Households with hard floors and short rugs want the daily dust and hair gone without pushing a machine. We need a robot vacuum cleaner for the cheap end of the market. It cleans on its own, works along walls and into corners, finds its way back to its charging dock, and is started by a key on top or by phone over Wi-Fi.

It works in dry rooms among chair legs, low furniture, rug edges, door sills and open stairs. It must not fall down a stair or mark furniture. Owners are not handy: they empty the dust and clear wound-up hair without tools, and change worn parts with a household screwdriver.

The dock and its supply exist already. The dock sends an infrared beacon and feeds 19 V, 0.6 A through two sprung contacts. They are 66 mm apart and stand 53 mm in front of its stop face. The supply's own plug, 5.5 x 2.1 mm, must also fit the robot.

| Target or limit | Value |
|---|---|
| Yearly volume | 100,000 |
| Furniture to pass under | 90 mm off the floor |
| Body in plan, without bristles | 360 mm at most |
| Mass | 3 kg at most |
| Running time, hard floor | 1.5 h |
| Floor cleaned per charge | 80 m² |
| Recharging | 7 h at most |
| Suction | 2,000 Pa |
| Dust held | 350 ml, 150 g |
| Door sill to climb | 12 mm |
| Steady push on furniture before it reacts | 5 N at most |
| Aim error at the dock contacts | 6 mm each way |
| Safety | IEC 60335-2-2 |

# The design

## What the floor asks for

I budget 2.6 kg, so 25.5 N of weight, or 12.8 N on each of two drive wheels at most. With a swath of 141 mm, 80 m² in 1.5 h needs 80 / (5,400 x 0.141) = 0.105 m/s. I choose 0.28 m/s, which leaves a factor of 2.7 for overlap, turns and dead ends. A collision at that speed carries 0.5 x 2.6 x 0.28² = 0.10 J.

## A round body, 78 mm high

| Choice | Taken | Alternative | Why it loses |
|---|---|---|---|
| Outline | Circle of 320 mm | Square front, 360 mm wide | Its corners swing at 255 mm, so it can't turn in a gap that it entered |
| Finding the way | Gyroscope, wheel counts, touch | Laser turret, some 20 mm high | 98 mm on this body; dear |
| Dust bin | Lifted out at the top, between roller and fan | Drawer at the rear | Dirty air needs a long duct past the fan |
| Wheel travel | Swing arm, motor on its pivot | Upright slide | Motor and lead travel 23 mm, on guides in the wheel's dust |

The wheel sets the height: 68 mm of tyre, 1.7 mm of air, a 1.8 mm bay roof, then the deck and a lid that ends at 78 mm.

Behind the axle there is no support. Bin and fan lie there, so the battery goes in front, 75 mm ahead, with the caster at 122 mm. I estimate the centre of mass 11 mm ahead of the axle. With 150 g of dust 43 mm behind, it is still 8 mm ahead.

## Wheels that keep their grip

Each arm is 55.2 mm long and drops 24 degrees, which lowers the wheel by 23 mm. A tension spring pulls a horn with 11.8 N at a height of 34.2 mm over the pivot: 11.8 x 34.2 / 55 = 7.3 N at the wheel. At full drop it is still about 5.5 N. A microswitch there reports that the robot has been lifted.

Four spur stages give 40/12 x 39/13 x 31/13 x 28/12 = 55.6. The side brushes use the same pinion and first two clusters, so one robot holds four of each.

| Axis | Needed | Available |
|---|---|---|
| Wheel | 12.8 N x 25.9 mm = 0.33 N m on the edge of a 12 mm sill | 4 mN m x 55.6 x 0.68 = 0.15 N m steady; driver limit 0.5 |
| Main roller | 3.3 N x 0.5 x 20 mm = 0.033 N m; 0.040 with the unit lifted by a rug | 8 mN m x 6.7 x 0.8 = 0.043 N m steady, 0.12 peak |
| Side brush | About 0.4 N at 68 mm = 0.027 N m | 1.3 mN m x 32.3 x 0.73 = 0.03 N m |

At 0.5 N m the last mesh carries 0.5 / 0.0112 = 45 N. Over 4 mm of face, module 0.8 and a form factor of 0.3, that is 47 MPa. Acetal bears this as a peak, not as a duty. With the whole robot on one wheel, the weight alone loads the outer bush with 25.5 x 18 / 10.5 = 44 N, or 1.2 MPa on 6 x 6 mm.

## Over the sill

I lay the underside out for 15 mm, to leave something for a rug on the sill. A 45 degree ramp runs from 8 to 19 mm, and the bumper's lowest edge in front is at 15.6 mm. The caster fork and the roller guard have skids that take over from the ramp. The wheel's torque is enough, but on a 12 mm edge a smooth tyre would need a friction of 25.9 / 22 = 1.2. So the tyre gets 1.8 mm lugs to hook on. The edge then lies 25.9 − 11 = 15 mm ahead of the centre of mass, so the robot sits back on its tail while the wheels climb.

## From floor to filter

The roller is 40 mm across and reaches 1 mm below the floor line. Its unit floats 5 mm on two posts, pressed down by light springs. Each has 5 working coils of 0.5 mm wire, 12 mm across and 25 mm long when free, and pushes with 0.65 N at rest and 1.0 N when lifted. With its weight of 2.0 N the unit presses with 3.3 N, and lifted with 4.0 N, 4.0 x 0.5 x 20 mm = 0.040 N m. Stiffer springs that bring the lifted unit to 6.4 N would ask for 0.064 N m, half as much again as the motor's steady rating. The friction of 0.5 is a guess, so the motor's heat on a rug is to be tested, as is pick-up. Dirt goes straight back through a flap into the bin, then air passes screen, foam and pleated filter to the fan. A 50.4 mm impeller at 20,000 rpm has a tip speed of 53 m/s; at a pressure coefficient of 0.6 this gives 0.6 x 1.2 x 53² = 2,000 Pa.

Two side brushes sweep at a radius of 68 mm. They reach 4 mm past the sides and 36 mm past the bumper on the diagonals, where corners are.

## Touch, stairs and dock

The front half-ring slides 4 mm on two springs. They press with 0.7 N each at rest and 1.5 N at the end, and a microswitch sits on each side. They absorb only 4 mm x 2.2 N = 0.009 J of the 0.10 J. Five infrared pairs behind a dark window must therefore slow the robot before a wall, and a rubber buffer takes what they miss. Six sensors look down for stairs. Two of them stand 78 mm behind the axle and 103 mm to each side, just inside the tyres' tracks: set into its dock by hand, the robot backs out over floor that it hasn't crossed, and the four in front would see a stair there too late. At full speed they leave 78 / 280 = 0.28 s to stop. The front pair at the sides leaves only 54 / 280 = 0.19 s; braking is to be tested. Two receivers find the dock, and two plates of 15 x 18 mm meet its contacts.

## Materials and processes at 100,000 a year

| Pieces | Material | Process and what it asks |
|---|---|---|
| Shells, bin, ducts, wheels | ABS | Moulded; 0.6 degree draft, gates on hidden faces |
| Chassis, battery door, switch panel | Flame-retardant ABS, V-0 | Moulded like the other ABS |
| Gear cases, arms, axle gear | PA6-GF30 | Moulded; stiff bores for bushes and pins |
| Other gears | Acetal against PA6 | Moulded; gates kept off thrust faces |
| Window, key cap, light ring | PC | Moulded |
| Tyres; roller flaps | TPE | Moulded over the wheel; extruded |
| Seals, buffer; scraper; inlet flap | EPDM | Pressed; extruded; die-cut |
| Gaskets, pads | Foam | Die-cut, self-adhesive |
| Pinions; axles | Brass C360; stainless 303 | Turned and hobbed; turned and milled |
| Caster stem; charging plates | C10C; brass C260 | Cold-headed; stamped |
| Caster, brush hubs, bearing cap | Acetal, PA6 | Moulded |
| Springs | Stainless 304, spring steel | Coiled |
| Roller core | ABS | Extruded |
| Boards | FR4 | Reflow-soldered |

Motors, fan, battery, filter, switches, bushes and screws are bought.

## Current and leads

The pack is 14.4 V, 2.6 Ah. At a mean of 24 W it lasts 37.4 / 24 = 1.56 h. Peaks add up to 2 x 0.6 + 2 x 0.4 + 1.8 + 1.1 = 4.9 A, and about 0.2 A for electronics. The pack gives 5.2 A.

The main board lies over the battery, with sockets round its edges. The key on top starts the robot; the Wi-Fi radio belongs on this board but isn't drawn yet. Long leads run in lanes beside the bin's bay, through forks under the deck. The wheel motor's lead leaves it near the pivot, so it twists with the arm and moves less than 5 mm.

## Building it and opening it

Gearboxes are built first. Caster, roller unit, wheel arms, side units, bay, duct and fan go into the chassis from above or below. Then follow the main board, the top, the bumper and the bottom cover. Battery and brushes come last.

Bin, filter, roller and caster come out by hand. A side brush has one screw and the battery door two. Hair wound under a side brush thus takes a tool: its hub must snap on instead. A wheel unit comes out upward, after bottom cover, bumper, top, main board, which lies over the motor's tail, and the side brush with its gearbox, which covers a screw ear: a bench job. Worn tyres therefore miss the household screwdriver: the wheel unit must come out below, even if that costs more. Still to be worked out are bearing caps that are screwed on from below, and how spring and lead come free from there.

## Verdicts

| Target | Result |
|---|---|
| Pass under 90 mm | Met: 78 mm |
| Plan 360 mm | Met: 325 mm long, 321 mm wide |
| 3 kg | 2.6 kg estimated; to be weighed |
| 1.5 h | Not shown, even with a new pack: on a hard floor the controller holds the fan to 6 of its 16 W, so with every other drive at its rating the robot takes 34 − 16 + 6 = 24 W, or 37.4 / 24 = 1.56 h, 4% over on guessed loads. The draw is to be measured; above 24.9 W the pack needs cells of more capacity. With the fan at full speed too it would be 37.4 / 34 = 1.1 h. Pick-up with the slower fan is to be tested |
| 80 m² | To be tested; depends on the path |
| Recharge 7 h | Not shown: 2.6 / 0.5 = 5.2 h leaves 1.8 h for the tail, which is to be timed |
| 2,000 Pa | Fan's rating at full speed, which it gets when the roller's current shows a rug; held to 6 W on a hard floor it gives about (6 / 16)^(2/3) x 2,000 = 1,040 Pa, a miss unless the buyer agrees to 2,000 Pa on rugs only, or the pack grows to 34 x 1.5 = 51 Wh with a faster charger; to be tested behind filter and seals, where a loss asks for a stronger fan |
| 350 ml, 150 g | Room for about 395 ml with the filter in, and balance holds on a level floor; how full it packs before the flap jams is to be tested |
| 12 mm sill | To be tested: the front clears it and peak torque is enough, but skids, grip and the dragging tail are unproven |
| 5 N push | Springs 3 N; switches and friction to be tested |
| Dock, 6 mm | Sideways met: the plate reaches 7.5 mm. Fore and aft not shown: the plate reaches 8 mm, and its middle is set for a bumper pressed halfway, so 8 − 2 = 6 mm is left with the bumper out or home and nothing for tolerances; the plates must be longer. Set for the bumper out, it would keep only 8 − 4 = 4 mm with it pressed home |
| IEC 60335-2-2 | To be tested; plain ABS round the battery and the main switch could feed a fire while the robot charges unwatched, so chassis, battery door and switch panel are of a flame-retardant grade, which costs more; whether the top shell, over the main board and its charger, needs it too is to be checked |
| Cheap product | Not costed |

Weak spots that stay open:
- The pack has 0.1 A to spare when everything peaks; the controller must cap the sum.
- At the 0.5 N m limit the wheel's ABS hub sees about 40 MPa at the edges of its flats, near yield. Normally the tyre slips first, at about 0.35 N m, but not with a lug hooked on a sill: the hub needs a stronger plastic or the driver a lower limit.
- Thin or black obstacles can escape the infrared and get a knock at full speed: 0.09 J over 1.2 mm of buffer is 75 N or more. A thicker buffer must be worked out, and tested for marks on furniture.
- Without a turret, position drifts in large rooms; a search for the dock's beacon is still to be worked out.
- Near stairs the robot backs up over floor that it has just crossed. Out of the dock it can't, and a tyre may reach an edge that runs within 16 degrees of its way before the sensor behind it does. The manual therefore asks for half a metre between the dock and a stair beside it. That alone doesn't prevent a fall: the rear sensors must move out to the tyres' outer edges.

Two more block release: owners can't change a worn tyre, nor clear hair from under a side brush without a tool. The model below lacks the wheel unit that comes out below and the brush hub that snaps on, and can't be released without them.

design.py (build123d, millimetres) builds the pieces and their assembly, and ends with product, the parts list, where each made piece names the folder of its shop programs. Its other words: bodies: what moves as one, the first standing still; joins: how the copies of a body hold; joints: a tree, each at 0 in the pose drawn; stops: copies that meet at the end of a range; couples: gears, screws, belts and cables; followers: pushed along until they touch; rolls: how it runs on the floor; springs: their two ends; cables: drawn only; order: each copy with the way it comes from, and how far; show: about six seconds of the product at work; along: threaded on before the wire is fixed; bends: pressed aside as the other moves; limbs: a latch, tab or flap that bends as part of its piece; yearly: how many are made in a year; spec: the ratings, loads, sizes and flows of such a product; drives: what moves each axis; tools: tool points with their payload. Part 1 of 4:

FILE: design.py
"""Robot vacuum cleaner, 320 mm. The front is +y; the origin lies on the floor under the middle of the axle."""

import functools
import math

from build123d import *


SIDES = (1, -1)  # right, left
DRAFT = 0.6
LEAN = math.tan(math.radians(DRAFT))
CUT, KEEP = Mode.SUBTRACT, Mode.INTERSECT
FAR = 200  # beyond every piece


def polar(radius, angle, at=(0, 0)):
    return (at[0] + radius * math.cos(math.radians(angle)), at[1] + radius * math.sin(math.radians(angle)))


def both(*spots):
    """Spots on the right, then their twins on the left."""
    return [(side * x, y) for side in SIDES for x, y in spots]


# Outside
R = 160
TOP_Z = 78
PLATE_R, PLATE_Z, PLATE_RIB_R = 145, 75.6, 137.2
SEAM_Y, SEAM = 65.5, 1
RIM_FOOT_R, CREST_R, CREST_Z, RIM_ROUND = 144, 154.5, 76.6, 3.5
SHELL_END_Y, BUMPER_END_Y = -1.5, 3.5
NOTCH_ARC, NOTCH_Y, NOTCH_Z = 31, (-149, -138), 71.5
PANEL_Y, PANEL_L, PANEL_W, RING_W, KEY_PITCH = 105.5, 48, 24, 1.6, 12.5
BULGE, BULGE_Z = 4, 38  # the bumper's lower wall stands forward by this much
WINDOW_X, WINDOW_Z, WINDOW_SEAT, WINDOW_PROUD = 142, (47, 66), 0.8, 1
BUFFER_Y, BUFFER_Z, BUFFER_T = 20, (22, 29), 1.2

# Screws: thread diameter to pilot hole, clearance hole, head diameter and head height
TINY, SMALL, MEDIUM, LARGE = 1.7, 2.2, 2.6, 2.9
PILOT, FILLED_PILOT = {TINY: 1.35, SMALL: 1.7, MEDIUM: 2.0, LARGE: 2.3}, 1.85  # the small screw's is wider in glass-filled nylon
CLEAR = {SMALL: 2.4, MEDIUM: 2.9, LARGE: 3.3, 2.5: 2.8}
HEAD = {TINY: (3.2, 1.41), SMALL: (4.2, 1.83), MEDIUM: (4.9, 2.16), LARGE: (5.5, 2.41), 2.5: (5, 2.1), 3: (5.6, 2.4)}
SUNK_HEAD, SUNK_L = 4.4, 7  # the small screw with a countersunk head

# Chassis and covers
WALL, THIN = 2.5, 1.8
COVER_Z, FLOOR_Z, FLANGE_Z = 8, 10, 19  # between floor and flange a ramp rides up a 15 mm sill
FLOOR_TOP, FLANGE_TOP = FLOOR_Z + WALL, FLANGE_Z + WALL
FLOOR_R, TRAY_R, TRAY_Z, SCREEN_Y, FRONT_WALL_Z, BULKHEAD_Z, BULKHEAD_T, FAN_ROOM = 140, 152, 26, 50, 42, 50, 2.4, 62
DECK_Z, DECK_TOP, LEDGE_Z, LEDGE_R, DECK_R = 72, 74.4, 70, 147, 139.5
WELL_TOP, WELL_SEAT = 59, 56.8
FRONT_WELLS, REAR_WELLS = both((52, 80)), both((138, -12), (75, -112))
COVER_SCREWS, COVER_SEAT, UNDER_SEAT = both((56, -104), (115, -60), (68, 57), (62, 116)), COVER_Z + 0.1, FLOOR_Z + 0.4
PLATE_SCREWS, PLATE_BOSS_Z, CUP_Z = both((70, 72.5), (103, 72.5), (45, 121)), 70, 68.4
VENTS, VENT_PITCH, VENT_W, VENT_Z = 13, 7, 3, (34, 56)
SWITCH_ANGLE, SWITCH_R, SWITCH_Z, SWITCH_HALF, SWITCH_TOP, SWITCH_PITCH = -30, 154, 35.5, 17, 48, 7.5
BATTERY_Y, BATTERY, BATTERY_ROOM, BATTERY_ROOF, BATTERY_LEAD = 75, (69, 38, 38), (72.6, 39.6), 51, (-16, 63)
LEAD_WINDOW = (16, 13)  # passes the pack's three-way JST VH plug, 11.8 x 10.5 over its latch
DOOR, DOOR_SCREWS = (98, 44), both((43.5, 72))
CONTACTS, CONTACT, CONTACT_T, CONTACT_TAB, CONTACT_FOLD = both((33, 110.2)), (15, 18), 0.4, 5, 3  # set for a bumper pressed halfway
CLIFFS = [(32, 128.5, 0), (-32, 128.5, 180), (119.5, 54, 90), (-119.5, 54, 90), (103, -78, 53), (-103, -78, 127)]  # the last two guard the tail
CLIFF_EAR, CLIFF_EAR_Z, CLIFF_NOSE = 13, 17.5, (15, 6)

# Lid, keys and boards
HINGE_X, HINGE_Y, HINGE_Z, HINGE_W, HINGE_PIN, NECK_T, SADDLE_Z, LID_OPEN = 86.5, 78.5, 73, 18, 3.5, 4, 69.2, 93
MAGNET, LID_MAGNETS = (6, 2), both((14, -126))  # two pairs keep the lid shut on a full bin at 4 g
BOARD_T = 1.6
MAIN_X, MAIN_Y, MAIN_CORNER, MAIN_SCREWS = 68, (50, 127), 14, both((33, 70), (33, 90))
# Sockets on the main board's edges as (place along the edge, wires)
SIDE_SOCKETS = {"drop": (55, 2), "wheel": (67, 6), "brush": (80, 2), "side cliff": (91, 4), "bump": (102, 2)}
FRONT_SOCKETS = {"left cliff": (-35, 4), "strip": (0, 8), "dock": (23.5, 2), "right cliff": (35, 4)}
REAR_SOCKETS = {"fan": (-54, 4), "bin": (-45.5, 2), "left tail": (-39.5, 4), "battery": (-27.5, 3), "keys": (-11.5, 6), "switch": (2.5, 2), "jack": (13, 2), "roller": (24, 2),
                "right tail": (33, 4)}  # bin and left tail share a six-way plug
STRIP_SOCKET, KEY_SOCKET = 148.6, 9.5
# Long leads run in lanes beside the bin's bay, through forks that the deck closes
LANE_X, LANE_Y, LANE_END, FORK_Y, FORK_GAP, FORK_TOP = 90.5, -2, -96, -45, 3.8, 68.5
KEY_BOARD, KEY_BOARD_Z, KEY_SCREWS = (40, 52), 66.9, both((16.5, PANEL_Y - 17), (16.5, PANEL_Y + 17))
KEY_BOARD_TOP = KEY_BOARD_Z + BOARD_T
TACT_H, TACT_TRAVEL, RING_Z, SKIRT_Z = 4.3, 0.3, 73, 71.6
KEY_TILT = round(math.degrees(TACT_TRAVEL / KEY_PITCH), 2)
STRIP_R, STRIP_END, STRIP_Z = (145.5, 156.7), 64, 58
STRIP_SCREWS = both(polar(153.3, 90 - 18), polar(153.3, 90 - 61))
WALL_SENSORS = ((-55, -51), (-35.5, -31.5), (-4.6, 4.6), (35.5, 31.5), (55, 51))  # lamp and receiver, in degrees from the front
BAFFLE, BAFFLE_R = (7, 4, 5), 155.1

# Bumper
BUMPER_WALL, BUMPER_Z, LIP_Z, TRAVEL = 2.2, FLANGE_Z - 0.2, 72.2, 4
RETAINER_Z, RETAINER_R, RETAINER_SEAT, LUG_TOP = 15.6, 149.4, 17.5, 25.8
LUG_X, SPRING_X = (25, 108, 141), 68
LUGS = both(*[(x, BULGE + math.sqrt(155.3**2 - x**2)) for x in LUG_X])
PORTS, PORT_Z = ((-20, 20), (30, 64), (-64, -30), (72, 103), (-103, -72), (113, 136), (-136, -113)), (50, 62)
PEG_X, PEG_Y, KEY_END = (152.6, 155.8), (5, 12), 156
RETURN_Y, RETURN_Z, RETURN_D, RETURN_WIRE, RETURN_NOSE = (123, 143), 31, 6, 0.4, 4.5
BUMP_AT, BUMP_Z = (121, 78), 28
STRIKER_X, STRIKER_Y = BUMP_AT[0] + 4.5, BUMP_AT[1] + 9.9
MICRO_T, MICRO_PITCH, MICRO_HINGE, MICRO_LIFT, MICRO_PLUNGER = 5.8, 6.5, (-5.4, 5.3), 12.5, -1.5  # 13 x 6 lever microswitch
MICRO_PEG, MICRO_GRIP = 1.85, 4.8  # a screw goes through its inboard hole, a peg into the other

# Gears as (module, teeth); pinions are shifted out and wheels in
SHIFT, PINION_PLAY, WHEEL_PLAY = 0.3, 0.03, 0.1
PINION = (0.5, 12)
CLUSTERS = {"First": ((0.5, 40), (0.5, 13)), "Second": ((0.5, 39), (0.6, 13)), "Third": ((0.6, 31), (0.8, 12)), "Roller": ((0.5, 62), (0.8, 20))}
AXLE_GEAR, SIDE_GEAR, ROLLER_GEAR = (0.8, 28), (0.6, 42), (0.8, 26)
FACE, GEAR_PIN, PIN_HOLE, SKIN = 3, 2, 2.05, 1.6
# The gears' gates lie sunk in their webs, so that no stub stands on a thrust face
RECESS, CLUSTER_GATE, AXLE_GATE, GATE_POCKET, ROLLER_GATE, ROLLER_WEB_Z = 0.8, (4, 0), (-6.2, 0), 2.6, (5, 0), 4.4
DOWEL, PEG, PEG_PLAY = 2.4, 3, 0.1  # moulded pilots of the gearboxes, and of what stands on the floor
LEVELS, SMALL_FACE = (2.2, 5.7, 9.2), {"First": 3.8, "Second": 3.8, "Third": 4.5, "Roller": 4.1}
PINION_L, PINION_Z, SHAFT_KNURL = 3.8, 2, 0.06  # the motors' shafts are knurled this much over size
# The gears' pins lie trapped between blind holes: their length, and where each begins
ARM_PIN_L, ARM_PIN_Z, SIDE_PIN_L, SIDE_PIN_Z, ROLLER_PIN_L, ROLLER_PIN_Z, PIN_PLAY = 16, (0.6, 0.6, 3.6), 12, (0.7, 2), 12, -1.45, 0.1


def train(clusters, last):
    """For each shaft after the motor's: how far along the line it lies, and its turns for one of the shaft before."""
    drivers, driven = [PINION, *(CLUSTERS[c][1] for c in clusters)], [*(CLUSTERS[c][0] for c in clusters), last]
    steps = [m * (a + b) / 2 for (m, a), (_, b) in zip(drivers, driven)]
    return [sum(steps[: k + 1]) for k in range(len(steps))], [-a / b for (_, a), (_, b) in zip(drivers, driven)]


WHEEL_CLUSTERS, SIDE_CLUSTERS = ("First", "Second", "Third"), ("First", "Second")
(*WHEEL_PINS, ARM), WHEEL_STEPS = train(WHEEL_CLUSTERS, AXLE_GEAR)
(*SIDE_PINS, SIDE_SPAN), SIDE_STEPS = train(SIDE_CLUSTERS, SIDE_GEAR)
(ROLLER_PIN, ROLLER_SPAN), ROLLER_STEPS = train(("Roller",), ROLLER_GEAR)
# Motors as (can, length, boss, boss height, shaft, shaft length, screw from the axis)
WHEEL_MOTOR, SIDE_MOTOR, ROLLER_MOTOR = (24.4, 30.8, 6.4, 1.5, 2, 7, 8.5), (32, 19.5, 6.4, 1.5, 2, 7, 8.5), (27.7, 37.8, 10, 1.5, 2.3, 9.3, 8)

# Wheel modules; an arm's z runs outboard from its motor's face
TRACK, WHEEL_D, WHEEL_W, RIM_D, TREAD, LUG_COUNT = 235, 68, 15, 58, 1.8, 20
ARM_X, ARM_R, ARM_SPLIT, ARM_W, PIVOT_Z, DROP = 90, 14.5, 10, 18.8, 29, 24
ARM_RISE = math.degrees(math.asin((WHEEL_D / 2 - PIVOT_Z) / ARM))
PIVOT_Y = ARM * math.cos(math.radians(ARM_RISE))
SLEEVE_D, STUB_D, JOURNAL = 27, 7, 3
ARM_LUGS = [((13, 17), (13, 14)), ((13, -17), (13, -14)), ((ARM + 17, 0), (ARM + 14, 0))]
ARM_DOWELS = [((21, 16.4), (21, 14)), ((ARM + 13.9, -9.7), (ARM + 11.5, -8))]
HORN_ANGLE, HORN_L, HORN_R, HORN_T = 97, 35, 4, 3
HORN_LEAN = HORN_ANGLE + ARM_RISE - 90
AXLE_Z, AXLE_D, AXLE_NECK, AXLE_FLAT, AXLE_THREAD = (7, 11.6, 15.9, 24.5, 31.6), 5.97, 3.97, 2.25, 7.5
AXLE_COLLAR, AXLE_GEAR_Z = (7.6, 0.9), (12.7, 16.7)  # the collar lies behind the outer bush and keeps the axle in
INNER_BUSH, OUTER_BUSH, INNER_BUSH_Z, OUTER_BUSH_Z = (4, 8, 4), (6, 10, 6), 7.5, 17  # every bush lies between a shoulder and what turns in it
WHEEL_Z = TRACK / 2 - ARM_X
ARM_BAY, ARM_ROOF, WHEEL_BAY, WHEEL_ROOF = (89.3, 109.6, -22, 72), 51, (108.5, 126.9, -37, 38.5), 69.7
ROOF_TOP = ARM_ROOF + THIN
HOOD_SCREWS = [((106, 77.5), (106, 73)), ((132.5, 15), (128, 15)), ((98, -27.5), (98, -23))]
HOOD_PEGS = [((91, -27), (91, -23)), ((113.8, 66), (110.5, 66))]
HOOK_Y, HOOK_W, PULL_Z, PULL_D, PULL_WIRE = -13, 4.8, 63.2, 7.5, 0.7
PULL_X = ARM_X + ARM_SPLIT - HORN_T / 2


def horn_edge(z, lean):
    """Where the horn's rear edge lies at that height."""
    return PIVOT_Y + (z - PIVOT_Z) * math.tan(math.radians(lean)) - HORN_R / math.cos(math.radians(lean))


# The spring's hooks bear behind the housing's post and in the horn's eye
PULL_Y = HOOK_Y - HOOK_W
PULL_L = round(PIVOT_Y + HORN_L * math.sin(math.radians(HORN_LEAN)) - CLEAR[SMALL] / 2 - PULL_Y, 1)
DROP_AT = (94.3, 38.9)

# Caster
CASTER_Y, CASTER_WELL, CASTER_ROOF, CASTER_TOP = 122, 39, 27, 36
TRAIL, CASTER_D, CASTER_W, CASTER_PIN, FORK_D, FORK_Z = 7, 18, 14, (3, 20), 35, 20
SKIRT_NOTCH_Z = 15  # the fork's skirt is cut back behind the roller
STEM_D, STEM_Z, COLLAR_D, GROOVE_D, GROOVE_W, CLIP_D, CLIP_WIRE = 5, (20, 26, 39), 8, 4, 0.65, 5.6, 0.5

# Side brushes; a gear case's z runs down from its motor's face
BRUSH_AT, SIDE_ANGLE, SIDE_TOP, SIDE_R, SIDE_H, SIDE_BUSH, SIDE_BUSH_Z = (96, 90), 160, 34, 15.3, 14.6, (8, 12, 6), 12.5
SIDE_EARS = [(SIDE_SPAN / 2, side * 18.6) for side in SIDES]
POST, POST_Z, HUB_Z, HUB_D, HUB_FOOT, SWEEP = 5, 9, (5, 14.3), 17, 3.4, 68  # the bristles reach 4 mm past the body's side
TUFT_ANGLES, TUFT_D, TUFT_AT, TUFT_DIP, TUFT_DEPTH = (0, 180), 2.2, (2.5, 4.4, 9.6), 22, 6.5

# Roller unit; its gear case's z runs outboard from the housing's end
ROLLER_Y, ROLLER_Z, ROLLER_R, CHAMBER_R, MOUTH_Z, FLOAT = 17, 19, 20, 20.5, 6, 5  # bristles and flaps reach 1 mm below the floor
CHAMBER_X, POCKET_X, PAD_Y, PAD_X, PAD_TOP, OUTLET = (-76.5, 75), -84.8, -6.65, 46, 46, (70, 23, 36)
HOUSING_Y = (ROLLER_Y - CHAMBER_R - 2.2, ROLLER_Y + CHAMBER_R + 2.2)
ROLLER_OPENING, SKIDS, SKID_ROOM = (-87.2, 87.2, -8, 42), (-36, -12, 12, 36), (-38, 38, 30, 46.7)
GUIDES, GUIDE_Z, GUIDE_D, GUIDE_WEB_Z = both((44, 52.5)), (15, 46), 7, 35
PRESS_D, PRESS_WIRE, PRESS_L = 12, 0.5, GUIDE_Z[1] + FLOAT - GUIDE_WEB_Z  # springs round the sleeves press the unit down: 5 working coils, 25 mm free
TRAIN_ANGLE, CASE_SPLIT, CASE_W = 66, 5, 11.2
CASE_EARS = [(-18.5, 26), (24.3, -10)]
CASE_LUGS = [((-2, -15.9), (-1.2, -13)), ((8, 18.6), (8.8, 15.7)), ((38, 16.4), (37.5, 13.5))]  # along and across the train
CASE_DOWELS = [((4.5, -17.4), (5.2, -14.6)), ((31.5, 17.9), (30.8, 15))]
CORE_X, CORE_D, CORE_SQUARE, SLOT, SLOT_R, NECK = (-74, 67), 20, 7, (4, 2.2), 5.4, 1.8
DRIVE_BUSH, STUB, STUB_L, STUB_PLAY = (12, 16, 6), 6.8, 4.2, 0.4  # the play lets the roller tilt out of its socket
DRIVE_PLAY = 0.25  # of the nylon journal in the drive bush: it swells in damp air
CAP_D, CAP_T, CUP_RIM, BLOCK, BLOCK_X, IDLE_BUSH, TUFTS = 25, 1.5, 72.6, 11, (-84.6, -76.2), (3, 6, 4), 24
GUARD_Z, LATCH_X, LATCH_Z, LATCH_T = 4, 58, 16, 1.4
MOUTH = (CORE_X[0] - 0.6, CORE_X[1] + 0.6, ROLLER_Y - 15.5, ROLLER_Y + 15.5)

# Bin and air way
BAY, BAY_PEGS = (-86, 86, -79, -9), both((70, -44))
BIN, BIN_TOP, BIN_FOOT, CATCH_Z = (-80.5, 80.5, -73.2, -13.6), 67, FLOOR_TOP + THIN, 57
BIN_GASKET, BIN_SEAT, BIN_TABS = (3.2, 1.5), BIN_TOP + 1, 66
BIN_Y, BIN_COVER_TOP = (BIN[2] + BIN[3]) / 2, BIN_SEAT + THIN
INLET_Z, BAY_INLET, BIN_INLET, INLET_SEAL = 32, (72, 20), (70, 16), (74, 21)
FILTER_Z, FILTER, FILTER_DEEP, FILTER_WALL, FILTER_FLANGE, OUTLET_SEAL, GRILLE = 45, (100, 34), 13, 1.4, 1.2, (101, 35), (8, 12.2, 10.6, 30)
BARB_W, BARB_Z, FILTER_TAB = 12, 2.4, (67, 12)
# Hollows in the bin's walls: for a fingertip behind each latch, and one behind the filter's tab that also takes the bay's key
HOLLOW, HOLLOW_TOP, LATCH_LIP, BAY_RIB_X, BAY_KEY = 4, 52, (1.4, 49.5), 57.5, (68, 30)
BIN_HOLLOWS = [*((*ends, BIN_Y - 11, BIN_Y + 11) for ends in ((BIN[1] - HOLLOW, FAR), (-FAR, BIN[0] + HOLLOW))), (BAY_RIB_X + 2.5, FAR, -FAR, BIN[2] + HOLLOW)]
LIP_T, INLET_SLANT, OUTLET_SLANT = 0.82, 50, 35  # the inlet's lip is long and light, since the roller unit slides on it
SEAL_H, FLAP, FLAP_ROOT, REED_AT, REED_OFFSET = 3.3, (76, 24, 0.5), 7, (-68, 55), 5  # a reed is blind to a magnet that faces its middle
HANDLE_Z, HANDLE_X, HANDLE_REACH, HANDLE_BAR, HANDLE_T, HANDLE_PIN, HANDLE_EYE = 72.4, 40, 27, 6, 4, (2, 8), 2.3
FAN_AT, FAN_Z, FAN_H, FAN_INLET, FAN_MOUTH = (0, -120), 33, 16, 28, (41, -106, -88)
FAN_EARS, FAN_EAR_R, GROMMET = (-15, 140, 205), 41, (5, 8, 12, 1.5, 1.8)
FAN_POSTS, FAN_POST_TOP = [polar(FAN_EAR_R, a, FAN_AT) for a in FAN_EARS], 36.1
PLENUM_X, PLENUM_END, PLENUM_TOP, MANIFOLD_X, MANIFOLD_Y, MANIFOLD_TOP = 21, -138, 30, 52, -87.2, 64
DUCT_SCREWS = list(zip(both((25, -112), (44, -91.2)), both((PLENUM_X, -112), (44, MANIFOLD_Y))))
DUCT_PEGS = both((25, -103))
DUCT_FOAM, DUCT_GAP, FAN_FOAM = 2, 1.4, 4.5
DUCT_Z, BAY_HEEL = FLOOR_TOP + DUCT_GAP, BAY[2] + (DECK_Z - FLOOR_TOP) * LEAN
MUFFLER, MUFFLER_AT = (40, 33, 6), (-103, 33.5)


def rect(x0, x1, y0, y1, radius=0):
    with BuildSketch() as sketch:
        with Locations(((x0 + x1) / 2, (y0 + y1) / 2)):
            Rectangle(abs(x1 - x0), abs(y1 - y0))
        if radius:
            fillet(sketch.vertices(), radius)
    return sketch.face()


def tile(width, height, at=(0, 0), radius=0):
    return rect(at[0] - width / 2, at[0] + width / 2, at[1] - height / 2, at[1] + height / 2, radius)


def grown(bounds, by, radius=0):
    x0, x1, y0, y1 = bounds
    return rect(x0 - by, x1 + by, y0 - by, y1 + by, radius)


def discs(diameter, *spots):
    with BuildSketch() as sketch:
        with Locations(*(spots or [(0, 0)])):
            Circle(diameter / 2)
    return list(sketch.faces())


def shape(*corners):
    """A polygon; a corner (x, y, radius) is rounded."""
    with BuildSketch() as sketch:
        Polygon(*[c[:2] for c in corners], align=None)
        for x, y, radius in (c for c in corners if len(c) == 3):
            fillet(sketch.vertices().sort_by_distance((x, y, 0))[0], radius)
    return sketch.face()


def hull(*circles):
    """A band drawn tight round circles (x, y, radius), given anticlockwise."""
    pairs = list(zip(circles, circles[1:] + circles[:1]))
    ways = [math.degrees(math.atan2(b[1] - a[1], b[0] - a[0]) - math.acos((a[2] - b[2]) / math.dist(a[:2], b[:2]))) for a, b in pairs]
    with BuildSketch() as sketch:
        with BuildLine():
            for (a, b), way, onward in zip(pairs, ways, ways[1:] + ways[:1]):
                Line(polar(a[2], way, a), polar(b[2], way, b))
                ThreePointArc(*[polar(b[2], way + (onward - way) % 360 * f, b) for f in (0, 0.5, 1)])
        make_face()
    return sketch.face()


def bar(start, end, width):
    return hull((*start, width / 2), (*end, width / 2))


def pill(less=0):
    half = (PANEL_L - PANEL_W) / 2
    return bar((0, -half), (0, half), PANEL_W - 2 * less)


def arch(at, radius, foot):
    """A notch with a round top that opens downward."""
    spread = radius + (at[1] - foot) * LEAN
    with BuildSketch() as sketch:
        with BuildLine():
            ThreePointArc(*[polar(radius, angle, at) for angle in (0, 90, 180)])
            Polyline(polar(radius, 180, at), (at[0] - spread, foot), (at[0] + spread, foot), polar(radius, 0, at))
        make_face()
    return sketch.face()


def keyed(diameter, flat):
    """A round with two flats."""
    with BuildSketch() as sketch:
        Circle(diameter / 2)
        Rectangle(2 * flat, 2 * diameter, mode=KEEP)
    return sketch.face()


def gear(module, teeth, pinion):
    """Involute teeth of 20 degrees with round roots. A pinion points a tooth to +x, a wheel a gap to -x."""
    shift, play, first = (SHIFT, PINION_PLAY, 0) if pinion else (-SHIFT, WHEEL_PLAY, 180 + 180 / teeth)
    pitch, pressure = module * teeth / 2, math.radians(20)
    base, tip, root = pitch * math.cos(pressure), pitch + module * (1 + shift), pitch - module * (1.25 - shift)
    thick = module * (math.pi / 2 + 2 * shift * math.tan(pressure)) - play
    low = max(base, root + 0.3 * module)
    flank = [(r, math.degrees(thick / 2 / pitch + math.tan(pressure) - pressure - math.tan(a := math.acos(base / r)) + a)) for r in (low, (low + tip) / 2, tip)]
    edges = []
    for k in range(teeth):
        middle, foot = first + 360 * k / teeth, flank[0][1]
        for side in SIDES:
            edges.append(Edge.make_three_point_arc(*[polar(r, middle + side * half) for r, half in flank]))
        edges.append(Edge.make_line(polar(tip, middle - flank[2][1]), polar(tip, middle + flank[2][1])))
        edges.append(Edge.make_three_point_arc(polar(low, middle + foot), polar(root, middle + 180 / teeth), polar(low, middle + 360 / teeth - foot)))
    return Face(Wire.combine(edges)[0])


def flat_list(sketch):
    return [face for item in sketch for face in flat_list(item)] if isinstance(sketch, (list, tuple)) else sketch.faces()


def pad(sketch, start, end, mode=Mode.ADD, draft=DRAFT, on=Plane.XY):
    """Extrudes a sketch from start to end over the plane; it narrows toward the end by the draft."""
    way, solids = Plane((0, 0, start), z_dir=(0, 0, end - start)), []
    for face in flat_list(sketch):
        solid = Solid.extrude(Pos(0, 0, start) * face, (0, 0, end - start))
        walls = [f for f in solid.faces() if abs(f.normal_at().Z) < 0.5]
        solids.append(on.location * (solid.draft(walls, way, draft) if draft else solid))
    add(solids, mode=mode)


def prism(sketch, start, end, mode=Mode.ADD, on=Plane.XY):
    pad(sketch, start, end, mode, 0, on)


def web(sketch, start, end, on, foot, way=1):
    """An upright plate drawn from the side; it grows thinner by the draft from the height foot, upward or downward."""
    solid = on.location * Solid.extrude(Pos(0, 0, start) * sketch, (0, 0, end - start))
    add(solid.draft(solid.faces().filter_by(Axis((0, 0, 0), on.z_dir)), Plane((0, 0, foot), z_dir=(0, 0, way)), DRAFT))


def bore(diameter, spots, start, end, on=Plane.XY):
    prism(discs(diameter, *spots), start, end, CUT, on)


def spin(*corners, at=((0, 0),), mode=Mode.ADD):
    """Revolves a section of (radius, z) corners about upright axes."""
    solid = Solid.revolve(Plane.XZ.location * shape(*corners), 360, Axis.Z)
    add([Pos(*spot) * solid for spot in at], mode=mode)


def lead_in(diameter, spots, mouth, way, size=0.4):
    """Chamfers holes that run from their mouth upward (1) or downward (-1)."""
    r, end = diameter / 2, mouth + way * (size + 0.2)
    spin((0, mouth), (r + size, mouth), (r - 0.2, end), (0, end), at=spots, mode=CUT)


def pegs(diameter, spots, root, tip):
    """Locating pins with a chamfered tip."""
    r, neck = diameter / 2 - abs(tip - root) * LEAN, tip - math.copysign(0.5, tip - root)
    spin((0, root), (diameter / 2, root), (r, neck), (r - 0.4, tip), (0, tip), at=spots)


def post(spots, diameter, top, screw, grip=8):
    """A screw post on the chassis, cored out from below."""
    pad(discs(diameter + 2 * (top - FLOOR_Z) * LEAN, *spots), FLOOR_Z, top)
    if top - grip > FLOOR_TOP:
        pad(discs(diameter - 2.6, *spots), FLOOR_Z, top - grip, CUT)
    bore(PILOT[screw], spots, FLOOR_Z, FAR)


def cable_fork(at, angle, foot):
    """Two fingers on top of a bulkhead, with the leads' lane between them."""
    pad([Pos(*at) * Rot(0, 0, angle) * rect(side * FORK_GAP / 2, side * (FORK_GAP / 2 + 2), -0.8, 0.8) for side in SIDES], foot, FORK_TOP)


def leaning(y, top, z, outward):
    """The plane of a front (1) or rear (-1) wall that stands at y at its top, with its origin at height z."""
    return Plane((0, y - outward * (top - z) * LEAN, z), x_dir=(-outward, 0, 0), z_dir=(0, outward, -LEAN))


def behind(plane):
    return Plane(plane.origin, x_dir=-plane.x_dir, z_dir=-plane.z_dir)


def sided(bounds, side):
    return (min(side * bounds[0], side * bounds[1]), max(side * bounds[0], side * bounds[1]), *bounds[2:])


def side_plane(side):
    """A side brush's gear case: origin on the motor's face, x toward the brush."""
    x, y = polar(SIDE_SPAN, SIDE_ANGLE, BRUSH_AT)
    return Plane((side * x, y, SIDE_TOP), x_dir=(side * (BRUSH_AT[0] - x), BRUSH_AT[1] - y, 0), z_dir=(0, 0, -1))


def arm_plane(side):
    """A swing arm: origin on the motor's face, x toward the axle."""
    return Plane((side * ARM_X, PIVOT_Y, PIVOT_Z), x_dir=(0, *polar(1, 180 - ARM_RISE)), z_dir=(side, 0, 0))


def on_train(along, across=0):
    return polar(across, TRAIN_ANGLE + 90, polar(along, TRAIN_ANGLE))


def turned(angle, sketch):
    return [Rot(0, 0, angle) * face for face in flat_list(sketch)]


SIDE_SCREWS = [tuple(side_plane(side).from_local_coords(ear))[:2] for side in SIDES for ear in SIDE_EARS]
CLIFF_SCREWS = [polar(CLIFF_EAR, angle, (x, y)) for x, y, angle in CLIFFS]
HOOD_HOLES, DUCT_HOLES = both(*[hole for hole, _ in HOOD_SCREWS]), [hole for hole, _ in DUCT_SCREWS]
HOOD_PEG_HOLES = both(*[hole for hole, _ in HOOD_PEGS])
(BUMP_PEGS, BUMP_SCREWS), (DROP_PEGS, DROP_SCREWS) = ([both((x + side * MICRO_PITCH / 2, y)) for side in SIDES] for x, y in (BUMP_AT, DROP_AT))


def make_chassis():
    ramp = FLANGE_Z - FLOOR_Z
    with BuildPart() as chassis:
        # tray; its wall is notched for the exhaust, the switch panel, and the bumper's springs and strikers
        high = LEDGE_Z - 0.5
        spin((0, FLOOR_Z), (TRAY_R, FLOOR_Z), (TRAY_R, FLANGE_TOP), (TRAY_R - 0.55, high), (TRAY_R - 2.45, high), (TRAY_R - 3, FLANGE_TOP),
             (FLOOR_R + ramp - 1, FLANGE_TOP), (FLOOR_R - 1, FLOOR_TOP), (0, FLOOR_TOP))
        pad(rect(-FAR, FAR, SCREEN_Y, FAR), high, FRONT_WALL_Z, CUT)
        notches = [rect(side * (x - half), side * (x + half), SCREEN_Y, FAR) for side in SIDES for x, half in ((SPRING_X, 6), (STRIKER_X - 2, 11))]
        pad([*notches, rect(4 - FAN_ROOM, FAN_ROOM - 4, -FAR, -100), turned(SWITCH_ANGLE, rect(FLOOR_R, FAR, -SWITCH_HALF - 4, SWITCH_HALF + 4))], high, TRAY_Z, CUT)
        with BuildSketch() as flange:
            Circle(R - 0.2)
            add(rect(-FAR, FAR, SHELL_END_Y, FAR), mode=CUT)
            for side in SIDES:  # the retainer's pegs run between these two stops
                add([rect(side * 148, side * 156.3, -5, PEG_Y[0] - TRAVEL), rect(side * 148, side * 156.3, PEG_Y[1], PEG_Y[1] + 6)])
            Circle(TRAY_R - 1, mode=CUT)
        prism(flange.sketch, FLANGE_Z, FLANGE_TOP)
        # battery bay, caster well and screw wells, all open below
        pad(tile(BATTERY_ROOM[0] + 4, BATTERY_ROOM[1] + 4, (0, BATTERY_Y), 5), FLOOR_Z, BATTERY_ROOF + 2)
        pad(discs(6.2, *MAIN_SCREWS), BATTERY_ROOF + 2, WELL_TOP)
        pad(discs(CASTER_WELL + 4.4, (0, CASTER_Y)), FLOOR_Z, CASTER_ROOF + WALL)
        pad(discs(STEM_D + 5, (0, CASTER_Y)), CASTER_ROOF + WALL, CASTER_TOP)
        pad(discs(11.6, *FRONT_WELLS, *REAR_WELLS), FLOOR_Z, WELL_TOP)
        pad(discs(HUB_D + 6, *both(BRUSH_AT)), FLOOR_Z, SIDE_TOP - SIDE_H - 0.5)
        # bulkheads round the bin's bay and the fan's room, and ribs
        t, back = BULKHEAD_T, BAY[2] - 1
        pad([rect(-36, 36, SKID_ROOM[3] + 0.4, SKID_ROOM[3] + 0.4 + t), rect(-t / 2, t / 2, SKID_ROOM[3] + 1, 54), rect(-t / 2, t / 2, 96, 101.4)], FLOOR_TOP, CASTER_ROOF)
        for side in SIDES:
            x = BAY[1] + 0.2
            pad([rect(side * 56, side * (x + t), back - t, back), rect(side * x, side * (x + t), back - t, -32), rect(side * FAN_ROOM, side * (FAN_ROOM + t), -136, back),
                 bar((side * (x + t / 2), back - t / 2), (side * 107, -105.5), t), bar((side * (x + t / 2), FORK_Y), (side * 143.3, FORK_Y), t)], FLOOR_TOP, BULKHEAD_Z)
            cable_fork((side * LANE_X, FORK_Y), 0, BULKHEAD_Z)
        cable_fork((-FAN_ROOM - t / 2, LANE_END), 90, BULKHEAD_Z)
        # posts
        post(SIDE_SCREWS, 5.6, SIDE_TOP - SKIN - 2, MEDIUM)
        post(CLIFF_SCREWS, 5, CLIFF_EAR_Z, SMALL)
        post(COVER_SCREWS + DOOR_SCREWS, 5, FLOOR_TOP + 3, SMALL)
        pad(discs(GROMMET[0] - 0.1, *FAN_POSTS), FAN_Z - GROMMET[4], FAN_POST_TOP)
        post(FAN_POSTS, 7.4, FAN_Z - GROMMET[4], MEDIUM, 3)
        pad(discs(GUIDE_D + 3, *GUIDES), FLOOR_TOP, GUIDE_Z[0], draft=0)
        post(GUIDES, GUIDE_D - 0.55, GUIDE_Z[1] + FLOAT, MEDIUM)
        pad(discs(4, *BUMP_PEGS, *BUMP_SCREWS), FLOOR_TOP, BUMP_Z)
        prism(discs(MICRO_PEG, *BUMP_PEGS), BUMP_Z, BUMP_Z + 3)
        bore(PILOT[TINY], BUMP_SCREWS, BUMP_Z - MICRO_GRIP, BUMP_Z)
        prism(discs(5.6, *DUCT_HOLES), FLOOR_TOP, DUCT_Z)
        pegs(PEG, DUCT_PEGS, FLOOR_TOP, DUCT_Z + 4)
        for side in SIDES:
            x, back = side * SPRING_X, RETURN_Y[0] + (RETURN_Z - FLOOR_TOP) * LEAN
            # a funnel takes the free end of the bumper's spring
            cheek, bed = [(5, -2), (5.7, 8), (4.4, 8), (3, 2.5), (3, 0)], RETURN_Z - RETURN_D / 2 - 0.05
            pad(shape(*[(x + dx, back + dy) for dx, dy in cheek], *[(x - dx, back + dy) for dx, dy in cheek[::-1]]), FLOOR_TOP, RETURN_Z + 4)
            web(shape((back - 1, FLOOR_TOP), (back + 8.2, FLOOR_TOP), (back + 8, bed - 1.5), (back + 2.5, bed), (back - 1, bed)), x - 0.8, x + 0.8, Plane.YZ, FLOOR_TOP)
            pad(bar(*[(side * BUMP_AT[0] + way * 1.6, BUMP_AT[1]) for way in SIDES], 1.5), FLOOR_TOP, BUMP_Z - 1)
            # lower halves of the swing arm's two bearings
            for x, diameter, top in ((ARM_BAY[0] - THIN, SLEEVE_D, PIVOT_Z - 7), (ARM_BAY[1], STUB_D, PIVOT_Z - 2)):
                pad(rect(side * x, side * (x + THIN), PIVOT_Y - diameter / 2, PIVOT_Y + diameter / 2), FLOOR_TOP, top)
                bore(diameter + 0.3, [(PIVOT_Y, PIVOT_Z)], side * (x - 1), side * (x + 3), Plane.YZ)
            # grooved posts for the switch panel
            pad(turned(SWITCH_ANGLE, rect(SWITCH_R - 3.9, SWITCH_R + 1.6, side * (SWITCH_HALF - 1.8), side * (SWITCH_HALF + 2))), FLANGE_TOP, SWITCH_Z)
        pad(turned(SWITCH_ANGLE, rect(SWITCH_R - THIN - 0.2, SWITCH_R + 0.25, -SWITCH_HALF - 0.3, SWITCH_HALF + 0.3)), SWITCH_Z, FLANGE_TOP, CUT)
        # ramp, and the key that centres the bumper
        spin((FLOOR_R - 1, FLOOR_Z - 1), (FAR, FLOOR_Z - 1), (FAR, FLANGE_Z), (FLOOR_R + ramp, FLANGE_Z), mode=CUT)
        prism(rect(-2, 2, FLOOR_R + 5.5, KEY_END), RETAINER_Z + 0.2, FLANGE_Z)
        # rooms and openings
        pad(tile(*BATTERY_ROOM, (0, BATTERY_Y), 3), FLOOR_Z, BATTERY_ROOF, CUT)
        pad(discs(CASTER_WELL, (0, CASTER_Y)), FLOOR_Z, CASTER_ROOF, CUT)
        pad(discs(8, *FRONT_WELLS, *REAR_WELLS), FLOOR_Z, WELL_SEAT, CUT)
        bore(CLEAR[LARGE], FRONT_WELLS + REAR_WELLS, WELL_SEAT, WELL_TOP)
        bore(PILOT[MEDIUM], MAIN_SCREWS, BATTERY_ROOF, WELL_TOP)
        prism(tile(*LEAD_WINDOW, BATTERY_LEAD, 2), BATTERY_ROOF, WELL_TOP, CUT)
        bore(STEM_D + 0.2, [(0, CASTER_Y)], CASTER_ROOF, CASTER_TOP)
        lead_in(STEM_D + 0.2, [(0, CASTER_Y)], CASTER_ROOF, 1, 0.5)
        lead_in(STEM_D + 0.2, [(0, CASTER_Y)], CASTER_TOP, -1, 0.3)
        pad(discs(HUB_D + 2.4, *both(BRUSH_AT)), FLOOR_Z, SIDE_TOP - SIDE_H, CUT)
        bore(PEG + PEG_PLAY, HOOD_PEG_HOLES, FLOOR_Z, FLOOR_TOP)
        lead_in(PEG + PEG_PLAY, HOOD_PEG_HOLES, FLOOR_TOP, -1)
        bore(CLEAR[MEDIUM], HOOD_HOLES + DUCT_HOLES, FLOOR_Z, DUCT_Z)
        bore(HEAD[MEDIUM][0] + 0.4, HOOD_HOLES + DUCT_HOLES, FLOOR_Z, UNDER_SEAT)
        with BuildSketch() as openings:
            add([grown(ROLLER_OPENING, 0, 1.5), grown(SKID_ROOM, 0, 1), rect(63, ROLLER_OPENING[1], 30, 45, 1.5)])
            for side in SIDES:
                add([rect(side * (ARM_BAY[0] + 0.2), side * (ARM_BAY[1] - 0.2), ARM_BAY[2] + 0.2, PIVOT_Y + 3, 1), grown(sided(WHEEL_BAY, side), -0.2, 1)])
            add([tile(CONTACT_TAB + 0.2, 1.3, (x, y + side * CONTACT[1] / 2)) for x, y in CONTACTS for side in SIDES])
            add([Pos(x, y) * Rot(0, 0, angle) * tile(CLIFF_NOSE[0] + 0.3, CLIFF_NOSE[1] + 0.3, radius=2) for x, y, angle in CLIFFS])
            add(discs(4.2, *BAY_PEGS))
        prism(openings.sketch, FLOOR_Z, FLOOR_TOP, CUT)
    return chassis.part


def countersinks(spots):
    r = SUNK_HEAD / 2
    spin((0, COVER_Z), (r, COVER_Z), (r, COVER_SEAT), (0, COVER_SEAT + r), at=spots, mode=CUT)
    bore(CLEAR[SMALL], spots, COVER_Z, FLOOR_Z)


def make_bottom_cover():
    with BuildPart() as cover:
        spin((0, COVER_Z), (FLOOR_R - (FLOOR_Z - COVER_Z), COVER_Z), (FLOOR_R, FLOOR_Z), (0, FLOOR_Z))  # its rim carries on the chassis's ramp
        with BuildSketch() as openings:
            add([rect(-WHEEL_BAY[0], WHEEL_BAY[0], ROLLER_OPENING[2], SKID_ROOM[3] + 0.3), tile(DOOR[0] + 0.6, DOOR[1] + 0.6, (0, BATTERY_Y), 5.3)])
            for side in SIDES:
                add([rect(side * ROLLER_OPENING[1], side * ARM_BAY[1], ARM_BAY[2], PIVOT_Y + 3, 2), grown(sided(WHEEL_BAY, side), 0, 2)])
            add([tile(CONTACT[0] + 2, CONTACT[1] + 2.4, spot, 2) for spot in CONTACTS])
            add(bar((0, CASTER_Y), (0, FAR), CASTER_WELL))
            add([tile(CLIFF_NOSE[0] + 1, 16, (x, y + 4.5), 2) if y > 100 else tile(26, CLIFF_NOSE[0] + 1, (x + math.copysign(9.5, x), y), 2) for x, y, _ in CLIFFS[:4]])
            add([Pos(x, y) * Rot(0, 0, angle) * tile(CLIFF_NOSE[0] + 1, CLIFF_NOSE[1] + 1, radius=2) for x, y, angle in CLIFFS[4:]])
            add([bar((x, y), (2 * x, 2 * y), HUB_D + 6) for x, y in both(BRUSH_AT)])
            add(discs(6, *HOOD_HOLES, *DUCT_HOLES))
        prism(openings.sketch, COVER_Z, FLOOR_Z, CUT)
        countersinks(COVER_SCREWS)
        prism(tile(70, 36, (0, -46), 3), COVER_Z, COVER_Z + 0.3, CUT)  # seat of the rating label
    return cover.part


def make_battery_door():
    with BuildPart() as door:
        prism(tile(*DOOR, radius=5), COVER_Z, FLOOR_Z)
        prism([tile(1.2, 24, (side * (BATTERY_ROOM[0] / 2 - 0.8), 0)) for side in SIDES], FLOOR_Z, FLOOR_Z + 3)
        prism(tile(60, 28, radius=3), COVER_Z, COVER_Z + 0.3, CUT)
        countersinks([(x, y - BATTERY_Y) for x, y in DOOR_SCREWS])
    return door.part


def rim_outside(foot):
    """The rim's section from the wall's foot over the crest to the plates."""
    return [(R, foot), (R - (CREST_Z - foot) * LEAN, CREST_Z, RIM_ROUND), (CREST_R, CREST_Z), (RIM_FOOT_R, DECK_TOP)]


def rim_inside(foot, wall, under):
    return [(RIM_FOOT_R, under), (CREST_R, CREST_Z - 2), (R - wall - (CREST_Z - 2 - foot) * LEAN, CREST_Z - 2, 1.5), (R - wall, foot)]


def finger_notch(more=0):
    with BuildSketch() as lens:
        add(discs(2 * (NOTCH_ARC + more), (0, NOTCH_Y[0] + NOTCH_ARC)))
        add(discs(2 * (NOTCH_ARC + more), (0, NOTCH_Y[1] - NOTCH_ARC)), mode=KEEP)
        fillet(lens.vertices(), 2 + more)
    return lens.face()


def vent_slots():
    return [bar((x, VENT_Z[0] + VENT_W / 2), (x, VENT_Z[1] - VENT_W / 2), VENT_W) for x in (VENT_PITCH * (k - (VENTS - 1) / 2) for k in range(VENTS))]


def make_top_shell():
    with BuildPart() as rear:
        spin((0, DECK_Z), (LEDGE_R + 0.3, DECK_Z), *rim_inside(FLANGE_TOP, WALL, DECK_Z)[1:], *rim_outside(FLANGE_TOP), (0, DECK_TOP))
        pad(rect(-FAR, FAR, -FAR, SHELL_END_Y), FLANGE_TOP, TOP_Z, KEEP)
    with BuildPart() as shell:
        # in front the deck steps down to a ledge that carries the bumper's lip
        spin((0, DECK_Z), (DECK_R - 2, DECK_Z), (DECK_R - 2, LEDGE_Z), (LEDGE_R, LEDGE_Z), (LEDGE_R, DECK_Z), (DECK_R, DECK_Z), (DECK_R, DECK_TOP), (0, DECK_TOP))
        prism(rect(-FAR, FAR, SHELL_END_Y - 3, FAR), 0, TOP_Z, KEEP)
        add(rear.part)
        pad(finger_notch(1.8), DECK_TOP - 0.5, NOTCH_Z - 1.8)
        pad(finger_notch(), CREST_Z, NOTCH_Z, CUT, 10)
        # bosses, cups and ribs under the deck
        pad(discs(6.4, *REAR_WELLS), DECK_Z + 1, WELL_TOP)
        pad(discs(6.4, *FRONT_WELLS), DECK_Z + 1, WELL_TOP + BOARD_T)
        bore(PILOT[LARGE], FRONT_WELLS + REAR_WELLS, WELL_TOP, DECK_Z)
        pad(discs(8.8, *PLATE_SCREWS), DECK_Z, CUP_Z)
        pad(discs(5.5, *PLATE_SCREWS), DECK_TOP, PLATE_BOSS_Z, CUT)
        bore(CLEAR[SMALL], PLATE_SCREWS, CUP_Z, DECK_Z)
        prism(discs(MAGNET[0] + 3.4, *LID_MAGNETS), DECK_Z, DECK_Z - 1.5)
        bore(MAGNET[0] + 0.1, LID_MAGNETS, DECK_TOP - MAGNET[1], DECK_TOP)
        prism([rect(-60, 60, BAY[3] + 0.2, BAY[3] + 1.5), rect(-118, 118, BAY[2] - 1.5, BAY[2] - 0.2)], DECK_Z, DECK_Z - 3)
        prism([rect(x - 0.6, x + 0.6, -126, BAY[2] - 1) for x in (-56, -28, 28, 56)], DECK_Z, DECK_Z - 3)
        pad(turned(SWITCH_ANGLE, rect(SWITCH_R - 2.5, R - 1.8, -0.9, 0.9)), CREST_Z - 1.8, SWITCH_TOP + 0.1)
        # slots and saddles for the lid's goosenecks
        for side in SIDES:
            slot = (side * HINGE_X - HINGE_W / 2 - 0.3, side * HINGE_X + HINGE_W / 2 + 0.3, HINGE_Y - 19, HINGE_Y + 5)
            prism([grown(slot, 1.2), tile(HINGE_W + 9, HINGE_PIN + 3.4, (side * HINGE_X, HINGE_Y))], DECK_Z, SADDLE_Z)
            guard = side * (HINGE_X - HINGE_W / 2 - 0.3)  # a fin keeps the leads from the gooseneck
            pad(rect(guard, guard - side * 1.5, *slot[2:]), DECK_Z, HINGE_Z - 18)
            pad(grown(slot, 0), DECK_TOP, SADDLE_Z, CUT)
            prism(bar((HINGE_Y, HINGE_Z), (HINGE_Y, TOP_Z), HINGE_PIN + 0.3), slot[0] - 3, slot[1] + 3, CUT, Plane.YZ)
        # openings for bin, key board, switch panel and exhaust
        prism([grown(BAY, -THIN, 4), tile(KEY_BOARD[0] + 2, KEY_BOARD[1] + 2, (0, PANEL_Y), 2)], DECK_Z, DECK_TOP, CUT)
        half, top = SWITCH_HALF - 3, SWITCH_TOP - 3
        prism(shape((-half - 0.5, FLANGE_Z), (half + 0.5, FLANGE_Z), (half, top, 3), (-half, top, 3)), SWITCH_R, FAR, CUT, Plane(Rot(0, 0, SWITCH_ANGLE) * Plane.YZ.location))
        prism(vent_slots(), LEDGE_R, FAR, CUT, Plane.XZ)
    return shell.part


def top_plate(side):
    """The part of the top disc ahead of the seam (1) or behind it (-1), with the rib that it stands on."""
    edge = SEAM_Y + side * SEAM / 2
    with BuildPart() as plate:
        with BuildSketch(Plane.XY.offset(PLATE_Z)):
            Circle(PLATE_R)
            add(rect(-FAR, FAR, edge, side * FAR), mode=KEEP)
        extrude(amount=TOP_Z - PLATE_Z)
        chamfer(plate.faces().sort_by(Axis.Z)[-1].edges(), 0.5)
        with BuildSketch() as rib:
            Circle(PLATE_RIB_R)
            Circle(PLATE_RIB_R - 1.2, mode=CUT)
            add(rect(-FAR, FAR, edge + side * 2, side * FAR), mode=KEEP)
        prism(rib.sketch, PLATE_Z, DECK_TOP)
    return plate.part


def make_front_plate():
    with BuildPart() as plate:
        add(top_plate(1))
        prism(Pos(0, PANEL_Y) * pill(), PLATE_Z, TOP_Z, CUT)
        # screw bosses, and pads that keep the lid's pins in their saddles
        pad(discs(4.8, *PLATE_SCREWS), PLATE_Z, PLATE_BOSS_Z)
        pad(discs(4.4, *KEY_SCREWS), PLATE_Z, KEY_BOARD_TOP)
        pad(discs(PILOT[SMALL] + 0.08, *PLATE_SCREWS, *KEY_SCREWS), KEY_BOARD_TOP, PLATE_Z + 0.4, CUT)
        prism([tile(2, 4, (x + side * (HINGE_W / 2 + 1.7), y)) for x, y in both((HINGE_X, HINGE_Y)) for side in SIDES], PLATE_Z, HINGE_Z + HINGE_PIN / 2 + 0.15)
        prism([rect(x - 0.6, x + 0.6, SEAM_Y + 3, 110) for x in (-66, -30, 30, 66)], PLATE_Z, DECK_TOP)
    return plate.part


def gooseneck():
    """The lid's hinge arm from the side. At full opening its heel meets the front plate."""
    pivot, edge = (HINGE_Y, HINGE_Z), SEAM_Y - SEAM / 2
    inner, down = HINGE_Y - edge, 180 + LID_OPEN
    outer, hub = inner + NECK_T, HINGE_PIN / 2
    meets = down - math.degrees(math.atan2(PLATE_Z - HINGE_Z, inner - SEAM))
    heel, toe = polar(math.hypot(PLATE_Z - HINGE_Z, inner - SEAM), meets, pivot), polar(inner, meets, pivot)
    with BuildSketch() as neck:
        with BuildLine():
            ThreePointArc(polar(inner, 185, pivot), polar(inner, 220, pivot), toe)
            Polyline(toe, heel, polar(hub, 180, pivot))
            ThreePointArc(*[polar(hub, angle, pivot) for angle in (180, 90, 0)])
            Polyline(polar(hub, 0, pivot), polar(outer, down + 5, pivot))
            ThreePointArc(*[polar(outer, angle, pivot) for angle in (down + 5, 230, 185)])
            Polyline(polar(outer, 185, pivot), (edge - NECK_T - 0.4, PLATE_Z), (edge, PLATE_Z), polar(inner, 185, pivot))
        make_face()
    return neck.face()


def make_lid():
    with BuildPart() as lid:
        add(top_plate(-1))
        # hinges, ribs and magnet seats
        for side in SIDES:
            x = side * HINGE_X
            web(gooseneck(), x - HINGE_W / 2, x + HINGE_W / 2, Plane.YZ, HINGE_Z - HINGE_PIN, -1)
            prism(discs(HINGE_PIN, (HINGE_Y, HINGE_Z)), x - HINGE_W / 2 - 3, x + HINGE_W / 2 + 3, on=Plane.YZ)
        prism([tile(1.2, 166, (x, -21)) for x in (-HINGE_X, HINGE_X)] + [tile(2 * HINGE_X, 1.2, (0, y)) for y in (-90, 10, 56)], PLATE_Z, DECK_TOP + 0.3)
        prism(discs(MAGNET[0] + 2.6, *LID_MAGNETS), PLATE_Z, DECK_TOP + 0.2)
        bore(MAGNET[0] + 0.1, LID_MAGNETS, DECK_TOP, DECK_TOP + 0.2 + MAGNET[1])
    return lid.part


def make_light_ring():
    with BuildPart() as ring:
        pad(pill(0.1), RING_Z, TOP_Z)
        prism(pill(-1.3), RING_Z, PLATE_Z)  # flange under the plate
        pad([tile(2.4, 3, spot) for spot in both((PANEL_W / 2, 8), (PANEL_W / 2, -8))], RING_Z, KEY_BOARD_TOP)  # feet beside the lamps
        pad(pill(RING_W), RING_Z, TOP_Z, CUT)
    return ring.part


def make_key_cap():
    """Rocks on its two middle posts: the front end presses the dock key, the rear end the power key, each until it bottoms."""
    less, skirt, under = RING_W + 0.4, SKIRT_Z, TOP_Z - 1.6
    with BuildPart() as cap:
        pad(pill(less), skirt, TOP_Z)
        chamfer(cap.faces().sort_by(Axis.Z)[-1].edges(), 0.3)
        # inside
        prism([tile(3, 2, spot) for spot in both((PANEL_W / 2 - 1.5, 0))], skirt, RING_Z - 0.3)
        pad(pill(less + 1.4), skirt, under, CUT)
        pad(discs(2.4, (0, KEY_PITCH), (0, -KEY_PITCH)), under, KEY_BOARD_TOP + TACT_H)
        pad([tile(2, 1.3, spot) for spot in both((5, 0))], under, KEY_BOARD_TOP + 0.15)
    return cap.part


def bumper_r(z):
    return R - (z - BUMPER_Z) * LEAN


def bumper_skin(less, crown):
    """A closed solid that lies this far inside the bumper's wall; crown is its section above the shoulder."""
    knee = BULGE_Z - less * 0.4
    with BuildPart() as skin:
        spin((0, BULGE_Z - 3), (bumper_r(BULGE_Z - 3) - less, BULGE_Z - 3), *crown, (0, crown[-1][1]))
        spin((0, BUMPER_Z), (R - less, BUMPER_Z), (bumper_r(knee) - less, knee), (bumper_r(knee) - less - 6, knee + 6), (0, knee + 6), at=[(0, BULGE)])
        prism(rect(-FAR, FAR, BUMPER_END_Y - 0.5, FAR), 0, TOP_Z, KEEP)
    return skin.part


def bumper_midwall():
    return bumper_skin(1.5, [(bumper_r(LIP_Z) - 1.5, LIP_Z)])


def window_outline(more=0):
    return grown((-WINDOW_X, WINDOW_X, *WINDOW_Z), more, 3)


def bumper_cone(more, mode=Mode.ADD):
    spin((0, BULGE_Z), (bumper_r(BULGE_Z) + more, BULGE_Z), (bumper_r(LIP_Z) + more, LIP_Z), (0, LIP_Z), mode=mode)


def window_seat():
    """The recess for the window, and the sensor ports behind it."""
    with BuildPart() as ports:
        prism([rect(*port, *PORT_Z, 2) for port in PORTS], -1, -FAR, on=Plane.XZ)
        bumper_cone(-BUMPER_WALL - 0.6, CUT)
    with BuildPart() as seat:
        prism(window_outline(0.15), -1, -FAR, on=Plane.XZ)
        bumper_cone(-WINDOW_SEAT, CUT)
        add(ports.part)
    return seat.part

def make_bumper():
    with BuildPart() as inner:  # lugs, spring seats and strikers grow from the wall
        pad([bar((x, y), (x, y + 16), 5) for x, y in LUGS], LUG_TOP, BUMPER_Z)
        for side in SIDES:
            seat, nose = RETURN_Y[1], RETURN_D / 2 - RETURN_WIRE - 0.08  # the spring's end coil grips the nose's corners
            half = [(R, 4), (seat, 4), (seat, nose), (seat - RETURN_NOSE + 2, nose - 0.03), (seat - RETURN_NOSE, nose - 0.8)]
            prism(shape(*[(y, RETURN_Z + z) for y, z in half], *[(y, RETURN_Z - z) for y, z in half[::-1]]), side * SPRING_X - 0.8, side * SPRING_X + 0.8, on=Plane.YZ)
            prism(shape((STRIKER_Y, BUMP_Z), (STRIKER_Y + 16, BUMP_Z - 0.3), (STRIKER_Y + 16, BUMP_Z + MICRO_T + 0.3), (STRIKER_Y, BUMP_Z + MICRO_T)), side * STRIKER_X - 1, side * STRIKER_X + 1, on=Plane.YZ)
        add(bumper_midwall(), mode=KEEP)
    with BuildPart() as fills:  # the lip is flat underneath over each of them
        prism([rect(x - 3.5, x + 3.5, 10, FAR) for x, _ in LUGS + both((SPRING_X, 0), (STRIKER_X, 0))], LIP_Z, CREST_Z)
        spin((RIM_FOOT_R, LIP_Z), (R - 2, LIP_Z), (R - 2, CREST_Z - 1.5), (CREST_R, CREST_Z - 1.5), (RIM_FOOT_R, LIP_Z + 0.5), mode=KEEP)
    with BuildPart() as bumper:
        add(bumper_skin(0, rim_outside(BUMPER_Z)[1:]))
        add(bumper_skin(BUMPER_WALL, [*rim_inside(BUMPER_Z, BUMPER_WALL, LIP_Z)[2::-1], (RIM_FOOT_R, TOP_Z)]), mode=CUT)
        pad(rect(-FAR, FAR, BUMPER_END_Y, FAR), BUMPER_Z, TOP_Z, KEEP)
        add([*inner.solids(), *fills.solids()])
        pad(discs(4.6, *STRIP_SCREWS), CREST_Z - 1.5, STRIP_Z + BOARD_T)
        bore(PILOT[SMALL], STRIP_SCREWS, STRIP_Z, LIP_Z - 1)
        bore(PILOT[SMALL], LUGS, BUMPER_Z, LUG_TOP)
        add(window_seat(), mode=CUT)
    return bumper.part


def make_window():
    low, high = WINDOW_Z
    with BuildPart() as window:
        spin((bumper_r(low) - WINDOW_SEAT, low), (bumper_r(low) + WINDOW_PROUD, low + 0.1), (bumper_r(high) + WINDOW_PROUD, high - 0.1), (bumper_r(high) - WINDOW_SEAT, high))
        ends = shape((WINDOW_X, low, 3.3), (WINDOW_X, high, 3.3), (0, high + 10), (-WINDOW_X, high, 3.3), (-WINDOW_X, low, 3.3), (0, low - 10))
        pad(ends, -70, -R - 2, KEEP, on=Plane.XZ)
    return window.part


def make_buffer():
    low, high = BUFFER_Z
    with BuildPart() as buffer:
        spin((bumper_r(low), low), (bumper_r(low) + BUFFER_T, low), (bumper_r(high) + BUFFER_T, high, 0.7), (bumper_r(high), high), at=[(0, BULGE)])
        prism(rect(-FAR, FAR, BUFFER_Y, FAR), 0, TOP_Z, KEEP)
    return buffer.part


def make_retainer():
    with BuildPart() as retainer:
        spin((RETAINER_R, RETAINER_Z), (R - 1.8, RETAINER_Z), (R, BUMPER_Z - 1), (R, BUMPER_Z), (RETAINER_R, BUMPER_Z), at=[(0, BULGE)])
        prism([rect(-FAR, FAR, -FAR, BUMPER_END_Y), rect(-2.4, 2.4, RETAINER_R, KEY_END + TRAVEL + 0.3)], 0, TOP_Z, CUT)
        prism([rect(side * PEG_X[0], side * PEG_X[1], *PEG_Y) for side in SIDES], BUMPER_Z, FLANGE_TOP + 0.3)
        bore(CLEAR[SMALL], LUGS, RETAINER_Z, BUMPER_Z)
        bore(4.6, LUGS, RETAINER_Z, RETAINER_SEAT)
    return retainer.part


def make_spring(outer, wire, length):
    """The room that a coil spring takes when fitted."""
    with BuildPart() as spring:
        prism(discs(outer), 0, length)
        bore(outer - 2 * wire, [(0, 0)], 0, length)
    return spring.part


def make_switch_panel():
    with BuildPart() as panel:
        prism(rect(FLANGE_TOP - SWITCH_Z, SWITCH_TOP - SWITCH_Z, -SWITCH_HALF, SWITCH_HALF, 1), -THIN, 0)
        prism(tile(13.7, 8.5, (0, SWITCH_PITCH)), -THIN, 0, CUT)  # cut-out of the 15 x 10.5 rocker switch
        bore(8.2, [(0, -SWITCH_PITCH)], -THIN, 0)  # M8 bush of the 5.5 x 2.1 jack
    return panel.part
